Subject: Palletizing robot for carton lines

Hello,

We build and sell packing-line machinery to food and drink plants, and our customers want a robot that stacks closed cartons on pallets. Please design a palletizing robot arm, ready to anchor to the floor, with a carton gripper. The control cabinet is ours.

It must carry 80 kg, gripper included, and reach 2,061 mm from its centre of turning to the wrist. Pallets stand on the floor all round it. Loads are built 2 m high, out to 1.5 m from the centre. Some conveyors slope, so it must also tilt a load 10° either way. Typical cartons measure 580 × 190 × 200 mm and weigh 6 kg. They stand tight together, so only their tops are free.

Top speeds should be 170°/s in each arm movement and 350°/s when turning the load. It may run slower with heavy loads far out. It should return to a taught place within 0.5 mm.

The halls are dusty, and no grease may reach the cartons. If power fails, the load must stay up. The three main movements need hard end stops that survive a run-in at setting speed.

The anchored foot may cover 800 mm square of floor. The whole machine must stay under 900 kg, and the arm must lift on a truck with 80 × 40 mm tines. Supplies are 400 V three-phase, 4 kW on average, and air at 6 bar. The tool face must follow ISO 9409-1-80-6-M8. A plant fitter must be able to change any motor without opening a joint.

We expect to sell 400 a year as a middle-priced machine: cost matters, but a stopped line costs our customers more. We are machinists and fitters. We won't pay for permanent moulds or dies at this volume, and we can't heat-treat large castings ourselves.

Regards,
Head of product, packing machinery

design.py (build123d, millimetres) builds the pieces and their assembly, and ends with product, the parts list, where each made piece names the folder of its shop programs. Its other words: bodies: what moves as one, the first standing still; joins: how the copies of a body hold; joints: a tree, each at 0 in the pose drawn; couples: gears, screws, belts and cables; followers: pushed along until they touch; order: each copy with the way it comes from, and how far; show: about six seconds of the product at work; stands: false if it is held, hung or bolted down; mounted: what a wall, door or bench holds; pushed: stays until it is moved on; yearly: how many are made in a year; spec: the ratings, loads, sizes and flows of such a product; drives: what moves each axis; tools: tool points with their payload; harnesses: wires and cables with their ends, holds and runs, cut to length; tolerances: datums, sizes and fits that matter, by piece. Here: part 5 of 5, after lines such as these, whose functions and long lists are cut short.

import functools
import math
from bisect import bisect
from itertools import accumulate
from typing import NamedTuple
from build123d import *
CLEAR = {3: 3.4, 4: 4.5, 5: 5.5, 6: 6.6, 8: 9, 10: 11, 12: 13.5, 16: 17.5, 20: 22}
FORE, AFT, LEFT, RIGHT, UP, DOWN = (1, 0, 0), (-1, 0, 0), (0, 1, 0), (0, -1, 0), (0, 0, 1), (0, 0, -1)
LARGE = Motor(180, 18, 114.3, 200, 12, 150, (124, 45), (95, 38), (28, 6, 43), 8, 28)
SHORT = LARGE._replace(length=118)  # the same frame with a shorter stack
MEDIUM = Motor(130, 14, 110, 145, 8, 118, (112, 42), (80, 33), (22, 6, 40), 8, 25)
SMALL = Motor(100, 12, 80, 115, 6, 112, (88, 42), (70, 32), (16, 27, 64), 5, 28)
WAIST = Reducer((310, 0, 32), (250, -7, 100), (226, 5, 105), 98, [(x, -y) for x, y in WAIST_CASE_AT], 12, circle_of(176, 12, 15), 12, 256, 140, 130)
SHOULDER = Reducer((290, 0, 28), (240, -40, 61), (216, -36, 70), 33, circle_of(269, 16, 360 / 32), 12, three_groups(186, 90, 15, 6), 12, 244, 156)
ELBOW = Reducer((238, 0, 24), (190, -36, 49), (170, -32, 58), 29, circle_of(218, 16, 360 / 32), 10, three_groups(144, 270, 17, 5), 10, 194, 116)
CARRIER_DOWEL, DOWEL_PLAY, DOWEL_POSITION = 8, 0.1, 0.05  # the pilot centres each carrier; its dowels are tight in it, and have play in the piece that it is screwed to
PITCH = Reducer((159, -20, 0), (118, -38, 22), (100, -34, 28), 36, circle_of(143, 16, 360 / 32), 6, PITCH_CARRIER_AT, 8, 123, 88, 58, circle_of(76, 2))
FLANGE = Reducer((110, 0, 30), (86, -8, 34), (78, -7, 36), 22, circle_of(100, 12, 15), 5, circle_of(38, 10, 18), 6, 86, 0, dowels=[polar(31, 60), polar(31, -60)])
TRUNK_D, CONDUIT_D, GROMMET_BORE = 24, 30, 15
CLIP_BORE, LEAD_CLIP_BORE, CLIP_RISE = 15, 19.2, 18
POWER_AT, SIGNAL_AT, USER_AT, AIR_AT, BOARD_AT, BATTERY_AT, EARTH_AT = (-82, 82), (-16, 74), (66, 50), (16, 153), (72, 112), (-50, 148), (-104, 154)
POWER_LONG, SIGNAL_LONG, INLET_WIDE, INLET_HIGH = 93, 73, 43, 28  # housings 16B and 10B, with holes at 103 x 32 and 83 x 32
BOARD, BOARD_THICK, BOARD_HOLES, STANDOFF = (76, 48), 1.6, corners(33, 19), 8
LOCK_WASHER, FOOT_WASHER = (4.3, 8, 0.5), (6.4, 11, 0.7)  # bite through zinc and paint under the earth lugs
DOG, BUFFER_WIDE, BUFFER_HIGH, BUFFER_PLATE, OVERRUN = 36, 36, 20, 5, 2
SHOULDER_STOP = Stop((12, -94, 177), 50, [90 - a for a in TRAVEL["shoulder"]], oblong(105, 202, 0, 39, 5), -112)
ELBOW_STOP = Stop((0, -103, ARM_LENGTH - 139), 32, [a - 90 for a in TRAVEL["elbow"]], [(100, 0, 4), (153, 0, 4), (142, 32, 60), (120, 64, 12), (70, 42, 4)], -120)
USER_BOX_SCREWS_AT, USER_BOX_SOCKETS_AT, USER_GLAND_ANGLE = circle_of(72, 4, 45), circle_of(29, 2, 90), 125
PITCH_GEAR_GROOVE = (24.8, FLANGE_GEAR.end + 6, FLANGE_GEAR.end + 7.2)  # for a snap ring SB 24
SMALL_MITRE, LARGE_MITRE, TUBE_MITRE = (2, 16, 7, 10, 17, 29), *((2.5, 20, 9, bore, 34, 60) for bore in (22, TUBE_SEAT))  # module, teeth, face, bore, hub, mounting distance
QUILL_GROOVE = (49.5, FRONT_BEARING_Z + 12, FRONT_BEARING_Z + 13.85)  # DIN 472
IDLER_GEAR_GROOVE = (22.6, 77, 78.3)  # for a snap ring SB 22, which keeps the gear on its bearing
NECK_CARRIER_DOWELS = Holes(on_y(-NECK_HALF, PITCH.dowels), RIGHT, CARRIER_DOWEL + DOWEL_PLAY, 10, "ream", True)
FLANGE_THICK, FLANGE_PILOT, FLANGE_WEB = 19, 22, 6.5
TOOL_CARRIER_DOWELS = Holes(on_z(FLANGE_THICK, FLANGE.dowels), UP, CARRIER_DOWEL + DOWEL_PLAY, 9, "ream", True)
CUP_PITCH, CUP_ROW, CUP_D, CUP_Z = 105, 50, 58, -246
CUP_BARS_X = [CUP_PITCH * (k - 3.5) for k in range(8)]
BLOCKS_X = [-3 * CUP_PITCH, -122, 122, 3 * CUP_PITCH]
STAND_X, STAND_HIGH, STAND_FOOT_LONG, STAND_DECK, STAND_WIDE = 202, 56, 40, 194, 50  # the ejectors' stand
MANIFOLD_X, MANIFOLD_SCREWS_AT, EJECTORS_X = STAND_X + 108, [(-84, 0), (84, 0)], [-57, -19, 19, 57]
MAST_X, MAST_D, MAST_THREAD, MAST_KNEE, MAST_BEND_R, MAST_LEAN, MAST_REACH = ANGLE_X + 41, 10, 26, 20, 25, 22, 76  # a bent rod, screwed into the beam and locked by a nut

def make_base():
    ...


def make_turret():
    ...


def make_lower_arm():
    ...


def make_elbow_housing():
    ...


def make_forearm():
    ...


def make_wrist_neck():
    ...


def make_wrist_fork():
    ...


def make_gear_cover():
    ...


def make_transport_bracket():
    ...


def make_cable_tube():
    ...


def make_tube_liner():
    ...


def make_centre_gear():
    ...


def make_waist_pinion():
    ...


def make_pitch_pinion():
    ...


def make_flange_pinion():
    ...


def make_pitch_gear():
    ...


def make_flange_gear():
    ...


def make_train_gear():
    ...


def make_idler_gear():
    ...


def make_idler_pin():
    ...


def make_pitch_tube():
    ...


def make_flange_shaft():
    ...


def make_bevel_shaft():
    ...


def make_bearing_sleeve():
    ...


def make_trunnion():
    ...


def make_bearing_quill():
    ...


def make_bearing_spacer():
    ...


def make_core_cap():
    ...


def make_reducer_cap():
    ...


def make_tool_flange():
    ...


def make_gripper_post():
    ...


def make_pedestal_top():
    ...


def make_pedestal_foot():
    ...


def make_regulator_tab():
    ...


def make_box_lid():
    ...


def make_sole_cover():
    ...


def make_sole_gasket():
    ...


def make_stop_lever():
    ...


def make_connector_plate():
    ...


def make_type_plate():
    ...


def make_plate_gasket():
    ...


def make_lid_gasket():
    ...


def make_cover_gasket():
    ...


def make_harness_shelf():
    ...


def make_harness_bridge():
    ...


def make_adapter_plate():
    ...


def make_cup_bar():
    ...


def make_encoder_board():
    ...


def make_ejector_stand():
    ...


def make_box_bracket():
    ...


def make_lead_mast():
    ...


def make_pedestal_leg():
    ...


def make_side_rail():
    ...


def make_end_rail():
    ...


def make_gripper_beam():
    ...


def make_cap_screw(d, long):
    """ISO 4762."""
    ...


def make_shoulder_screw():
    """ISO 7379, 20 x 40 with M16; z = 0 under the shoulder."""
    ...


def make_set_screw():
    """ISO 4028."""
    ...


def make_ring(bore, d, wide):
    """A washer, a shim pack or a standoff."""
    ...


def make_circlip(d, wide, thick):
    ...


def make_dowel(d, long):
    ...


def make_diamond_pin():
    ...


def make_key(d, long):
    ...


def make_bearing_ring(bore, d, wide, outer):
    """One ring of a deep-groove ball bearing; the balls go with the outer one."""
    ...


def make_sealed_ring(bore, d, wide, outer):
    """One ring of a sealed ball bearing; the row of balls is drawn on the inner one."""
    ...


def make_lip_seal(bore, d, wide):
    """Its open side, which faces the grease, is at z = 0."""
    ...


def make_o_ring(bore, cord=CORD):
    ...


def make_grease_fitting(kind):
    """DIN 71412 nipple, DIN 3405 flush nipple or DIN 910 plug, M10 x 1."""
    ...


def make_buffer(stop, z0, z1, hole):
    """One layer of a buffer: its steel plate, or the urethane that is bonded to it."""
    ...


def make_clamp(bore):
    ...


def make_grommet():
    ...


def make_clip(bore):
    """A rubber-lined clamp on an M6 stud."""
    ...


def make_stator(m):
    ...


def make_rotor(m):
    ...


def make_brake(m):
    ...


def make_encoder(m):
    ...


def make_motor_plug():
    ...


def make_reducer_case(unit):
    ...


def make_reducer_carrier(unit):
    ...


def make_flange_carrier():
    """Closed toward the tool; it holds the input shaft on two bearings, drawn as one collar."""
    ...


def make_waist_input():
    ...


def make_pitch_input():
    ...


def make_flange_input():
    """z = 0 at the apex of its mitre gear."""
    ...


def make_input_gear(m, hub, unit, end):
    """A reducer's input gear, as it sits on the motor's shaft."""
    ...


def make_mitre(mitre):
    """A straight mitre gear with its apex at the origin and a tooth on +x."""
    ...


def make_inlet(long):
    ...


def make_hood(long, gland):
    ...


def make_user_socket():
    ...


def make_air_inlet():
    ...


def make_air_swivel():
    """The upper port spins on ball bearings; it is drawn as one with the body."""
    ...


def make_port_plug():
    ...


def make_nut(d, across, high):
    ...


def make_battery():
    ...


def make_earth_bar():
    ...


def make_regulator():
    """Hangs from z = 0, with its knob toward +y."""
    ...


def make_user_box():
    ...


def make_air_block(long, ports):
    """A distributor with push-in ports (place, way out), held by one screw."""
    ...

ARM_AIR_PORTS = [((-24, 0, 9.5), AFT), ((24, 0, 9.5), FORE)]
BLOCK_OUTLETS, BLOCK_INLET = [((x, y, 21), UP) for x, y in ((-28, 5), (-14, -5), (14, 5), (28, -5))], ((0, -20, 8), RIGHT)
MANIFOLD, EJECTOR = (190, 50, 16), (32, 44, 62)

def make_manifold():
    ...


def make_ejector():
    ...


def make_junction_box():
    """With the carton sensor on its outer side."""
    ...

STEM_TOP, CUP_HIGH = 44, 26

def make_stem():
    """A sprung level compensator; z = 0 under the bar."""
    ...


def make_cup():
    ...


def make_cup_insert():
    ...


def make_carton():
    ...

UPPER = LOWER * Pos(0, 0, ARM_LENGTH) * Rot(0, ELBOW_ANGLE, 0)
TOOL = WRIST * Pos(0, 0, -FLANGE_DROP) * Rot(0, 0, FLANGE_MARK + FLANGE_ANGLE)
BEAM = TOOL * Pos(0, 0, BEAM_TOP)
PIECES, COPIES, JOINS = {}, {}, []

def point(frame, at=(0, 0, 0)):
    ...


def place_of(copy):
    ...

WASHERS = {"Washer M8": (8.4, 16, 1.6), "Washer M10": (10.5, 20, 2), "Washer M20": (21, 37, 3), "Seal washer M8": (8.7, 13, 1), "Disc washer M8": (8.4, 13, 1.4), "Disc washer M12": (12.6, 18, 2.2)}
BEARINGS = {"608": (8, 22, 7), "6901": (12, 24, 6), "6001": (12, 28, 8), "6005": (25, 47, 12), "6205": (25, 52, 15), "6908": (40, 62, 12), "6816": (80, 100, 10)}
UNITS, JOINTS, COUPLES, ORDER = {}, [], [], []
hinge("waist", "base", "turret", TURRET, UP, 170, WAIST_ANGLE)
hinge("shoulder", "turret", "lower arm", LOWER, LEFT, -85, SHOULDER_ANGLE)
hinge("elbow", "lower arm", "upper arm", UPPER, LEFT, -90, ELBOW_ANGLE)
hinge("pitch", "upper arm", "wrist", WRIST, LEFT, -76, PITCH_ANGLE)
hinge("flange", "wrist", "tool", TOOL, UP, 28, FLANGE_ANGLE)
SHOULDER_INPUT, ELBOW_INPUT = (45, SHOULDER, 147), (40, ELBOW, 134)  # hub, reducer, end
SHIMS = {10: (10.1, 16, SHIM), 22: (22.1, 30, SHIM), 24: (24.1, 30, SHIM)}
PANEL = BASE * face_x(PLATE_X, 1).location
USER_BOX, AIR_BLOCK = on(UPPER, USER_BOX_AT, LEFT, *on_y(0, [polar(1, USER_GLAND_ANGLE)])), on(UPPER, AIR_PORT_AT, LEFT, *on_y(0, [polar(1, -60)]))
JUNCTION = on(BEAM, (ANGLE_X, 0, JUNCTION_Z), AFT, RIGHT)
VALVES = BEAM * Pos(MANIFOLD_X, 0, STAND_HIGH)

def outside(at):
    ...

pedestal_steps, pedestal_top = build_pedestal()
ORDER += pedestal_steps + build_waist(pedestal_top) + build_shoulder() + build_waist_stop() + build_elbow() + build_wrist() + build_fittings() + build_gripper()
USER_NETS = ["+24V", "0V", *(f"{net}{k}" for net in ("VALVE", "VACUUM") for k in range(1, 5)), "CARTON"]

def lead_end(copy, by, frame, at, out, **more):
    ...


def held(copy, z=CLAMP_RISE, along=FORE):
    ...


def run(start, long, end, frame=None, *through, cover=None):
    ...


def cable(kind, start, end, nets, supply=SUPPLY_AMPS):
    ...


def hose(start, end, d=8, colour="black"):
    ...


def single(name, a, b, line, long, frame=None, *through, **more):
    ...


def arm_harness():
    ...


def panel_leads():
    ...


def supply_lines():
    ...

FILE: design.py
def gripper_lines():
    deck, lines = STAND_HIGH + MANIFOLD[2] / 2, []
    ends = {"user box": lead_end("User box-1", "M23 12", USER_BOX, (*USER_BOX_SOCKETS_AT[0], 44), UP, exit=(-0.9, 0.4, 0)), "air outlet": lead_end("Air outlet-1", "fitting", AIR_BLOCK, *ARM_AIR_PORTS[1]),
            "junction": lead_end("Junction box-1", "M12 12", JUNCTION, (45, -14, 28), FORE, exit=(0, -0.9, -0.4), keyed="by its length"), "manifold": lead_end("Valve manifold-1", "fitting", VALVES, (-MANIFOLD[0] / 2, -14, 8), AFT)}
    holds = {name: held(f"Lead clip-{k}", CLIP_RISE) for k, name in enumerate(("forearm", "mast"), 1)}
    runs = [run("user box", 400, "forearm", UPPER, (245, 120, 0), (325, 95, 55), (340, 88, 140)), run("air outlet", 370, "forearm", UPPER, (235, 135, 90), (290, 110, 60), (330, 92, 130)),
            # A springy conduit that stands by itself in an arch before the wrist. It is long enough to wind once round the arm, and so follows the flange's whole range
            run("forearm", 1350, "mast", UPPER, (390, 65, 330), (535, -5, 360), (720, -90, 380), (915, -130, 425), (1085, -70, 375), (1230, 75, 310), cover="conduit 14"),
            run("mast", 470, "junction", BEAM, (-435, -40, 95), (-385, -75, 70), (-305, -85, 45), (-275, -90, -20), (-330, -95, -62), (-400, -100, -45)),
            run("mast", 800, "manifold", BEAM, (-445, -5, 90), (-420, 36, 62), (-250, 70, 40), (0, 62, 40), (140, 0, 60))]
    lines += [{"name": "Dress pack", "ends": ends, "holds": holds, "runs": runs, "cables": [cable("12x0.14 robot cable", "user box", "junction", USER_NETS), hose("air outlet", "manifold", 6)]},
              single("Valve lead", lead_end("Junction box-1", "lead", JUNCTION, (-36, 0, 0), DOWN), lead_end("Valve manifold-1", "M12 12", VALVES, (-MANIFOLD[0] / 2, 12, 8), AFT, keyed="by its length"),
                     cable("12x0.14 cable", "a", "b", USER_NETS[:-1]), 610, BEAM, (-300, 32, 8), (-120, 34, 10), (0, 44, 24))]
    for k, (x, station, long) in enumerate(zip(BLOCKS_X, EJECTORS_X, (650, 495, 295, 175))):
        block, start, arch = BEAM * Pos(x, 0, 0), MANIFOLD_X + station, 80 if x < STAND_X else 42
        lines.append(single(f"Vacuum feed {k + 1}", lead_end("Valve manifold-1", "fitting", BEAM, (start, -MANIFOLD[1] / 2, deck), RIGHT), lead_end(f"Vacuum block-{k + 1}", "fitting", block, *BLOCK_INLET),
                            hose("a", "b", 8, "red"), long, BEAM, *([(start - 40, -70 - 9 * k, 50), ((start + x) / 2, -66 - 10 * k, 24), (x + 45, -72, 20)] if x < STAND_X else [((start + x) / 2, -85, 40)])))
        for at, out in BLOCK_OUTLETS:
            number = 4 * k + 2 * (at[0] > 0) + (at[1] > 0) + 1
            stem, bar = f"Cup stem-{number}", CUP_BARS_X[(number - 1) // 2]
            lines.append(single(f"Cup hose {number}", lead_end(f"Vacuum block-{k + 1}", "fitting", block, at, out), lead_end(stem, "fitting", place_of(stem), (0, 0, STEM_TOP), UP),
                                hose("a", "b", 6, "red"), 2 * arch + 68, BEAM, ((x + at[0] + bar) / 2, 6 * at[1], arch), (bar, math.copysign(CUP_ROW, at[1]), 10)))
    return lines


HARNESSES = [arm_harness(), *panel_leads(), *supply_lines(), *gripper_lines()]


def copies(name, piece):
    return [place * piece for _, place in COPIES[name]]


if __name__ == "__main__":
    assembly = Compound(children=[
        *copies("Pedestal foot", make_pedestal_foot()),  # Pedestal foot
        *copies("Pedestal top", make_pedestal_top()),  # Pedestal top
        *copies("Pedestal leg", make_pedestal_leg()),  # Pedestal leg
        *copies("Side rail", make_side_rail()),  # Side rail
        *copies("End rail", make_end_rail()),  # End rail
        *copies("Regulator tab", make_regulator_tab()),  # Regulator tab
        *copies("Base", make_base()),  # Base
        *copies("Sole gasket", make_sole_gasket()),  # Sole gasket
        *copies("Sole cover", make_sole_cover()),  # Sole cover
        *copies("Stop lever", make_stop_lever()),  # Stop lever
        *copies("Cable tube", make_cable_tube()),  # Cable tube
        *copies("Tube liner", make_tube_liner()),  # Tube liner
        *copies("Centre gear", make_centre_gear()),  # Centre gear
        *copies("Waist pinion", make_waist_pinion()),  # Waist pinion
        *copies("Turret", make_turret()),  # Turret
        *copies("Lower arm", make_lower_arm()),  # Lower arm
        *copies("Core cap", make_core_cap()),  # Core cap
        *copies("Elbow housing", make_elbow_housing()),  # Elbow housing
        *copies("Forearm", make_forearm()),  # Forearm
        *copies("Wrist neck", make_wrist_neck()),  # Wrist neck
        *copies("Wrist fork", make_wrist_fork()),  # Wrist fork
        *copies("Pitch tube", make_pitch_tube()),  # Pitch tube
        *copies("Pitch gear", make_pitch_gear()),  # Pitch gear
        *copies("Bearing sleeve", make_bearing_sleeve()),  # Bearing sleeve
        *copies("Trunnion", make_trunnion()),  # Trunnion
        *copies("Bevel shaft", make_bevel_shaft()),  # Bevel shaft
        *copies("Bearing spacer", make_bearing_spacer()),  # Bearing spacer
        *copies("Train gear", make_train_gear()),  # Train gear
        *copies("Idler pin", make_idler_pin()),  # Idler pin
        *copies("Idler gear", make_idler_gear()),  # Idler gear
        *copies("Flange shaft", make_flange_shaft()),  # Flange shaft
        *copies("Flange gear", make_flange_gear()),  # Flange gear
        *copies("Bearing quill", make_bearing_quill()),  # Bearing quill
        *copies("Reducer cap", make_reducer_cap()),  # Reducer cap
        *copies("Cover gasket", make_cover_gasket()),  # Cover gasket
        *copies("Gear cover", make_gear_cover()),  # Gear cover
        *copies("Tool flange", make_tool_flange()),  # Tool flange
        *copies("Pitch pinion", make_pitch_pinion()),  # Pitch pinion
        *copies("Flange pinion", make_flange_pinion()),  # Flange pinion
        *copies("Connector plate", make_connector_plate()),  # Connector plate
        *copies("Type plate", make_type_plate()),  # Type plate
        *copies("Encoder board", make_encoder_board()),  # Encoder board
        *copies("Harness shelf", make_harness_shelf()),  # Harness shelf
        *copies("Harness bridge", make_harness_bridge()),  # Harness bridge
        *copies("Plate gasket", make_plate_gasket()),  # Plate gasket
        *copies("Lid gasket", make_lid_gasket()),  # Lid gasket
        *copies("Box lid", make_box_lid()),  # Box lid
        *copies("Transport bracket", make_transport_bracket()),  # Transport bracket
        *copies("Gripper post", make_gripper_post()),  # Gripper post
        *copies("Gripper beam", make_gripper_beam()),  # Gripper beam
        *copies("Cup bar", make_cup_bar()),  # Cup bar
        *copies("Ejector stand", make_ejector_stand()),  # Ejector stand
        *copies("Box bracket", make_box_bracket()),  # Box bracket
        *copies("Lead mast", make_lead_mast()),  # Lead mast
        *copies("Adapter plate", make_adapter_plate()),  # Adapter plate
        *copies("Harness clamp 24", make_clamp(TRUNK_D)),  # Harness clamp 24
        *copies("Shoulder screw", make_shoulder_screw()),  # Shoulder screw
        *copies("Earth bar", make_earth_bar()),  # Earth bar
        *copies("Waist reducer case", make_reducer_case(WAIST)),  # Waist reducer case
        *copies("Waist reducer carrier", make_reducer_carrier(WAIST)),  # Waist reducer carrier
        *copies("Waist reducer input", make_waist_input()),  # Waist reducer input
        *copies("Waist buffer plate", make_buffer(SHOULDER_STOP, 0, BUFFER_PLATE, CLEAR[6])),  # Waist buffer plate
        *copies("Waist buffer", make_buffer(SHOULDER_STOP, BUFFER_PLATE, BUFFER_HIGH, 11)),  # Waist buffer
        *copies("Bearing 6816 inner", make_sealed_ring(*BEARINGS["6816"], False)),  # Bearing 6816 inner
        *copies("Bearing 6816 outer", make_sealed_ring(*BEARINGS["6816"], True)),  # Bearing 6816 outer
        *copies("Lip seal 70", make_lip_seal(70, 85, 8)),  # Lip seal 70
        *copies("Grease nipple", make_grease_fitting("nipple")),  # Grease nipple
        *copies("Flush nipple", make_grease_fitting("flush")),  # Flush nipple
        *copies("Vent plug", make_grease_fitting("plug")),  # Vent plug
        *copies("Short motor stator", make_stator(SHORT)),  # Short motor stator
        *copies("Short motor brake", make_brake(SHORT)),  # Short motor brake
        *copies("Short motor encoder", make_encoder(SHORT)),  # Short motor encoder
        *copies("Short motor rotor", make_rotor(SHORT)),  # Short motor rotor
        *copies("Shoulder reducer case", make_reducer_case(SHOULDER)),  # Shoulder reducer case
        *copies("Shoulder reducer carrier", make_reducer_carrier(SHOULDER)),  # Shoulder reducer carrier
        *copies("Shoulder buffer plate", make_buffer(SHOULDER_STOP, 0, BUFFER_PLATE, CLEAR[6])),  # Shoulder buffer plate
        *copies("Shoulder buffer", make_buffer(SHOULDER_STOP, BUFFER_PLATE, BUFFER_HIGH, 11)),  # Shoulder buffer
        *copies("Elbow buffer plate", make_buffer(ELBOW_STOP, 0, BUFFER_PLATE, CLEAR[6])),  # Elbow buffer plate
        *copies("Elbow buffer", make_buffer(ELBOW_STOP, BUFFER_PLATE, BUFFER_HIGH, 11)),  # Elbow buffer
        *copies("Lip seal 45", make_lip_seal(45, 62, 8)),  # Lip seal 45
        *copies("Shoulder input gear", make_input_gear(LARGE, *SHOULDER_INPUT)),  # Shoulder input gear
        *copies("Large motor stator", make_stator(LARGE)),  # Large motor stator
        *copies("Large motor brake", make_brake(LARGE)),  # Large motor brake
        *copies("Large motor encoder", make_encoder(LARGE)),  # Large motor encoder
        *copies("Large motor rotor", make_rotor(LARGE)),  # Large motor rotor
        *copies("Motor plug", make_motor_plug()),  # Motor plug
        *copies("Elbow reducer case", make_reducer_case(ELBOW)),  # Elbow reducer case
        *copies("Elbow reducer carrier", make_reducer_carrier(ELBOW)),  # Elbow reducer carrier
        *copies("Lip seal 40", make_lip_seal(40, 55, 8)),  # Lip seal 40
        *copies("Elbow input gear", make_input_gear(MEDIUM, *ELBOW_INPUT)),  # Elbow input gear
        *copies("Medium motor stator", make_stator(MEDIUM)),  # Medium motor stator
        *copies("Medium motor brake", make_brake(MEDIUM)),  # Medium motor brake
        *copies("Medium motor encoder", make_encoder(MEDIUM)),  # Medium motor encoder
        *copies("Medium motor rotor", make_rotor(MEDIUM)),  # Medium motor rotor

        *copies("Pitch reducer case", make_reducer_case(PITCH)),  # Pitch reducer case
        *copies("Pitch reducer carrier", make_reducer_carrier(PITCH)),  # Pitch reducer carrier
        *copies("Pitch reducer input", make_pitch_input()),  # Pitch reducer input
        *copies("Mitre gear 20", make_mitre(LARGE_MITRE)),  # Mitre gear 20
        *copies("Tube mitre gear", make_mitre(TUBE_MITRE)),  # Tube mitre gear
        *copies("Flange reducer case", make_reducer_case(FLANGE)),  # Flange reducer case
        *copies("Flange reducer carrier", make_flange_carrier()),  # Flange reducer carrier
        *copies("Flange reducer input", make_flange_input()),  # Flange reducer input
        *copies("Mitre gear 16", make_mitre(SMALL_MITRE)),  # Mitre gear 16
        *copies("Bearing 6001 inner", make_bearing_ring(*BEARINGS["6001"], False)),  # Bearing 6001 inner
        *copies("Bearing 6001 outer", make_bearing_ring(*BEARINGS["6001"], True)),  # Bearing 6001 outer
        *copies("Bearing 6901 inner", make_bearing_ring(*BEARINGS["6901"], False)),  # Bearing 6901 inner
        *copies("Bearing 6901 outer", make_bearing_ring(*BEARINGS["6901"], True)),  # Bearing 6901 outer
        *copies("Bearing 6005 inner", make_bearing_ring(*BEARINGS["6005"], False)),  # Bearing 6005 inner
        *copies("Bearing 6005 outer", make_bearing_ring(*BEARINGS["6005"], True)),  # Bearing 6005 outer
        *copies("Circlip", make_circlip(QUILL_GROOVE[0], 4.4, 1.75)),  # Circlip
        *copies("Snap ring", make_circlip(PITCH_GEAR_GROOVE[0], 2.15, 1.2)),  # Snap ring
        *copies("Idler ring", make_circlip(IDLER_GEAR_GROOVE[0], 1.75, 1.2)),  # Idler ring
        *copies("Lip seal 16", make_lip_seal(16, 24, 4)),  # Lip seal 16
        *copies("Lip seal 28", make_lip_seal(28, 42, 7)),  # Lip seal 28
        *copies("Lip seal 32", make_lip_seal(32, 52, 7)),  # Lip seal 32
        *copies("Lip seal 42", make_lip_seal(42, 62, 7)),  # Lip seal 42
        *copies("Shim pack 10", make_ring(*SHIMS[10])),  # Shim pack 10
        *copies("Shim pack 22", make_ring(*SHIMS[22])),  # Shim pack 22
        *copies("Shim pack 24", make_ring(*SHIMS[24])),  # Shim pack 24
        *copies("Bearing 6205 inner", make_sealed_ring(*BEARINGS["6205"], False)),  # Bearing 6205 inner
        *copies("Bearing 6205 outer", make_sealed_ring(*BEARINGS["6205"], True)),  # Bearing 6205 outer
        *copies("Set screw", make_set_screw()),  # Set screw
        *copies("Bearing 6908 inner", make_sealed_ring(*BEARINGS["6908"], False)),  # Bearing 6908 inner
        *copies("Bearing 6908 outer", make_sealed_ring(*BEARINGS["6908"], True)),  # Bearing 6908 outer
        *copies("Bearing 608 inner", make_bearing_ring(*BEARINGS["608"], False)),  # Bearing 608 inner
        *copies("Bearing 608 outer", make_bearing_ring(*BEARINGS["608"], True)),  # Bearing 608 outer
        *copies("Small motor stator", make_stator(SMALL)),  # Small motor stator
        *copies("Small motor brake", make_brake(SMALL)),  # Small motor brake
        *copies("Small motor encoder", make_encoder(SMALL)),  # Small motor encoder
        *copies("Small motor rotor", make_rotor(SMALL)),  # Small motor rotor
        *copies("Standoff", make_ring(3, 4.2, STANDOFF)),  # Standoff
        *copies("Power inlet", make_inlet(POWER_LONG)),  # Power inlet
        *copies("Encoder inlet", make_inlet(SIGNAL_LONG)),  # Encoder inlet
        *copies("User socket", make_user_socket()),  # User socket
        *copies("Air inlet", make_air_inlet()),  # Air inlet
        *copies("Port plug", make_port_plug()),  # Port plug
        *copies("Air swivel", make_air_swivel()),  # Air swivel
        *copies("Air inlet nut", make_nut(16, 20, 5)),  # Air inlet nut
        *copies("Battery pack", make_battery()),  # Battery pack
        *copies("Lock washer", make_ring(*LOCK_WASHER)),  # Lock washer
        *copies("Foot washer", make_ring(*FOOT_WASHER)),  # Foot washer
        *copies("Power hood", make_hood(POWER_LONG, 34)),  # Power hood
        *copies("Encoder hood", make_hood(SIGNAL_LONG, 28)),  # Encoder hood
        *copies("Harness clamp 30", make_clamp(CONDUIT_D)),  # Harness clamp 30
        *copies("Grommet", make_grommet()),  # Grommet
        *copies("User box", make_user_box()),  # User box
        *copies("Air outlet", make_air_block(32, ARM_AIR_PORTS)),  # Air outlet
        *copies("Cable clip", make_clip(CLIP_BORE)),  # Cable clip
        *copies("Lead clip", make_clip(LEAD_CLIP_BORE)),  # Lead clip
        *copies("Mast nut", make_nut(MAST_D, 16, 8.4)),  # Mast nut
        *copies("Filter regulator", make_regulator()),  # Filter regulator
        *copies("Cup stem", make_stem()),  # Cup stem
        *copies("Suction cup", make_cup()),  # Suction cup
        *copies("Cup insert", make_cup_insert()),  # Cup insert
        *copies("Stem nut", make_nut(14, 19, 5)),  # Stem nut
        *copies("Vacuum block", make_air_block(72, [BLOCK_INLET, *BLOCK_OUTLETS])),  # Vacuum block
        *copies("Valve manifold", make_manifold()),  # Valve manifold
        *copies("Ejector", make_ejector()),  # Ejector
        *copies("Junction box", make_junction_box()),  # Junction box
        *copies("Carton", make_carton()),  # Carton
        *copies("Dowel 6x18", make_dowel(6, 18)),  # Dowel 6x18
        *copies("Dowel 8x16", make_dowel(8, 16)),  # Dowel 8x16
        *copies("Dowel 8x20", make_dowel(8, 20)),  # Dowel 8x20
        *copies("Dowel 12x36", make_dowel(12, 36)),  # Dowel 12x36
        *copies("Diamond pin", make_diamond_pin()),  # Diamond pin
        *copies("End washer 12", make_ring(CLEAR[4], 12, 1)),  # End washer 12
        *copies("End washer 15", make_ring(CLEAR[4], 15, 1.5)),  # End washer 15
        *copies("End washer 22", make_ring(CLEAR[5], 22, 2)),  # End washer 22
        *copies("End washer 28", make_ring(CLEAR[5], 28, 1.5)),  # End washer 28
        *copies("End washer 36", make_ring(CLEAR[8], 36, 3)),  # End washer 36
        *copies("Key 3x3x10", make_key(10, 10)),  # Key 3x3x10
        *copies("Key 3x3x12", make_key(10, 12)),  # Key 3x3x12
        *copies("Key 4x4x10", make_key(12, 10)),  # Key 4x4x10
        *copies("Key 5x5x28", make_key(16, 28)),  # Key 5x5x28
        *copies("Key 6x6x25", make_key(22, 25)),  # Key 6x6x25
        *copies("Key 8x7x28", make_key(28, 28)),  # Key 8x7x28
        *copies("O-ring 36x2", make_o_ring(36, 2)),  # O-ring 36x2
        *copies("O-ring 50x2", make_o_ring(50, 2)),  # O-ring 50x2
        *copies("O-ring 70x2", make_o_ring(70, 2)),  # O-ring 70x2
        *copies("O-ring 76x2", make_o_ring(76, 2)),  # O-ring 76x2
        *copies("O-ring 83x2", make_o_ring(83, 2)),  # O-ring 83x2
        *copies("O-ring 86x2", make_o_ring(86, 2)),  # O-ring 86x2
        *copies("O-ring 88x3", make_o_ring(88, 3)),  # O-ring 88x3
        *copies("O-ring 100x2", make_o_ring(100, 2)),  # O-ring 100x2
        *copies("O-ring 113x2", make_o_ring(113, 2)),  # O-ring 113x2
        *copies("O-ring 116x3", make_o_ring(116, 3)),  # O-ring 116x3
        *copies("O-ring 117x2", make_o_ring(117, 2)),  # O-ring 117x2
        *copies("O-ring 123x3", make_o_ring(123, 3)),  # O-ring 123x3
        *copies("O-ring 140x3", make_o_ring(140, 3)),  # O-ring 140x3
        *copies("O-ring 156x3", make_o_ring(156, 3)),  # O-ring 156x3
        *copies("O-ring 194x3", make_o_ring(194, 3)),  # O-ring 194x3
        *copies("O-ring 244x3", make_o_ring(244, 3)),  # O-ring 244x3
        *copies("O-ring 256x3", make_o_ring(256, 3)),  # O-ring 256x3
        *copies("Screw M3x6", make_cap_screw(3, 6)),  # Screw M3x6
        *copies("Screw M4x6", make_cap_screw(4, 6)),  # Screw M4x6
        *copies("Screw M4x8", make_cap_screw(4, 8)),  # Screw M4x8
        *copies("Screw M4x12", make_cap_screw(4, 12)),  # Screw M4x12
        *copies("Screw M5x8", make_cap_screw(5, 8)),  # Screw M5x8
        *copies("Screw M5x12", make_cap_screw(5, 12)),  # Screw M5x12
        *copies("Screw M5x14", make_cap_screw(5, 14)),  # Screw M5x14
        *copies("Screw M5x16", make_cap_screw(5, 16)),  # Screw M5x16
        *copies("Screw M5x20", make_cap_screw(5, 20)),  # Screw M5x20
        *copies("Screw M5x25", make_cap_screw(5, 25)),  # Screw M5x25
        *copies("Screw M5x30", make_cap_screw(5, 30)),  # Screw M5x30
        *copies("Screw M5x40", make_cap_screw(5, 40)),  # Screw M5x40
        *copies("Screw M6x12", make_cap_screw(6, 12)),  # Screw M6x12
        *copies("Screw M6x16", make_cap_screw(6, 16)),  # Screw M6x16
        *copies("Screw M6x25", make_cap_screw(6, 25)),  # Screw M6x25
        *copies("Screw M6x40", make_cap_screw(6, 40)),  # Screw M6x40
        *copies("Screw M6x50", make_cap_screw(6, 50)),  # Screw M6x50
        *copies("Screw M6x55", make_cap_screw(6, 55)),  # Screw M6x55
        *copies("Screw M8x12", make_cap_screw(8, 12)),  # Screw M8x12
        *copies("Screw M8x20", make_cap_screw(8, 20)),  # Screw M8x20
        *copies("Screw M8x25", make_cap_screw(8, 25)),  # Screw M8x25
        *copies("Screw M8x30", make_cap_screw(8, 30)),  # Screw M8x30
        *copies("Screw M8x35", make_cap_screw(8, 35)),  # Screw M8x35
        *copies("Screw M8x65", make_cap_screw(8, 65)),  # Screw M8x65
        *copies("Screw M8x110", make_cap_screw(8, 110)),  # Screw M8x110
        *copies("Screw M8x120", make_cap_screw(8, 120)),  # Screw M8x120
        *copies("Screw M10x40", make_cap_screw(10, 40)),  # Screw M10x40
        *copies("Screw M10x45", make_cap_screw(10, 45)),  # Screw M10x45
        *copies("Screw M12x35", make_cap_screw(12, 35)),  # Screw M12x35
        *copies("Screw M12x40", make_cap_screw(12, 40)),  # Screw M12x40
        *copies("Screw M12x50", make_cap_screw(12, 50)),  # Screw M12x50
        *copies("Screw M20x55", make_cap_screw(20, 55)),  # Screw M20x55
        *copies("Washer M8", make_ring(*WASHERS["Washer M8"])),  # Washer M8
        *copies("Washer M10", make_ring(*WASHERS["Washer M10"])),  # Washer M10
        *copies("Washer M20", make_ring(*WASHERS["Washer M20"])),  # Washer M20
        *copies("Seal washer M8", make_ring(*WASHERS["Seal washer M8"])),  # Seal washer M8
        *copies("Disc washer M8", make_ring(*WASHERS["Disc washer M8"])),  # Disc washer M8
        *copies("Disc washer M12", make_ring(*WASHERS["Disc washer M12"])),  # Disc washer M12
    ])

BODIES = {"base": []}
for piece, there in COPIES.items():
    for number, (carried_by, _) in enumerate(there, 1):
        BODIES.setdefault(carried_by, []).append(f"{piece}-{number}")

# Rated and peak torque at each joint, N m (motor x ratio x 0.85, or the reducer's limit), and its speed in degrees a second.
RATINGS = {"waist": (1960, 4900, 170), "shoulder": (3700, 9250, 170), "elbow": (1520, 4000, 170), "pitch": (305, 930, 170), "flange": (110, 244, 350)}
ARM_KG, PEDESTAL_KG, GRIPPER_KG, BRACKETS_KG = 550, 195, 11, 13


def dowel_positions(holes, pilot):
    """Dowel holes, placed from the face that they open in (A) and from its pilot bore (B)."""
    mouth, out = Vector(holes.at[0]), Vector(holes.out)
    middle = out * mouth.dot(out)
    face = Plane(middle, x_dir=mouth - middle, z_dir=out).location
    return {"datums": [point(face, (pilot / 2 + 2, 0, 0)), point(face, (pilot / 2, 0, -2))],
            "features": [{"at": point(Pos(at), -out * holes.depth / 2), "d": holes.d, "size": "H7", "position": DOWEL_POSITION} for at in holes.at]}


product = {
    "name": "Five-axis palletizing robot, 80 kg",
    "yearly": 400,
    "pieces": PIECES,
    "bodies": BODIES,
    "joins": JOINS,
    "joints": JOINTS,
    "couples": COUPLES,
    "followers": [{"joint": "stop lever", "between": ["Stop lever-1", "Waist buffer-1", "Waist buffer-2"], "pushed": True}],
    "drives": [{"joint": axis, "by": [UNITS[axis]["stator"], UNITS[axis]["rotor"]], "rated": rated, "peak": peak, "speed": speed, "brake": True, **({"with": "pitch"} if axis == "flange" else {})}
               for axis, (rated, peak, speed) in RATINGS.items()],
    "tools": [{"on": "Tool flange-1", "at": point(TOOL), "payload_kg": 80}],  # the gripper and what it lifts count toward it
    "tolerances": {"Wrist neck": dowel_positions(NECK_CARRIER_DOWELS, PITCH.spigot), "Tool flange": dowel_positions(TOOL_CARRIER_DOWELS, FLANGE_PILOT)},
    "order": ORDER,
    "harnesses": HARNESSES,
    "stands": False,
    "mounted": ["Pedestal foot-1"],
    "spec": {"grams": 1000 * (ARM_KG + PEDESTAL_KG + GRIPPER_KG + BRACKETS_KG), "volts": 400, "watts": 4000, "mates": [["Tool flange-1", "PCD 80"]],
             "flows": [{"of": "air", "bar": 6, "in": point(outside(AIR_AT), (0, 0, 28)), "out": point(PANEL, (*AIR_AT, 24)), "bore": 5}]},  # the base's bulkhead; beyond it lie hoses and bought units
    "show": [
        {"move": {"shoulder": -8, "elbow": -30, "pitch": 38}, "seconds": 1},
        {"move": {"waist": -185, "shoulder": 20, "elbow": -50, "pitch": 30, "flange": -90}, "seconds": 1.8},
        {"move": {"shoulder": 62, "elbow": -38, "pitch": -24}, "seconds": 1},
        {"move": {"shoulder": 10, "elbow": -40, "pitch": 30}, "seconds": 0.9},
        {"move": {"waist": 0, "shoulder": 0, "elbow": 0, "pitch": 0, "flange": 0}, "seconds": 1.8}],
}
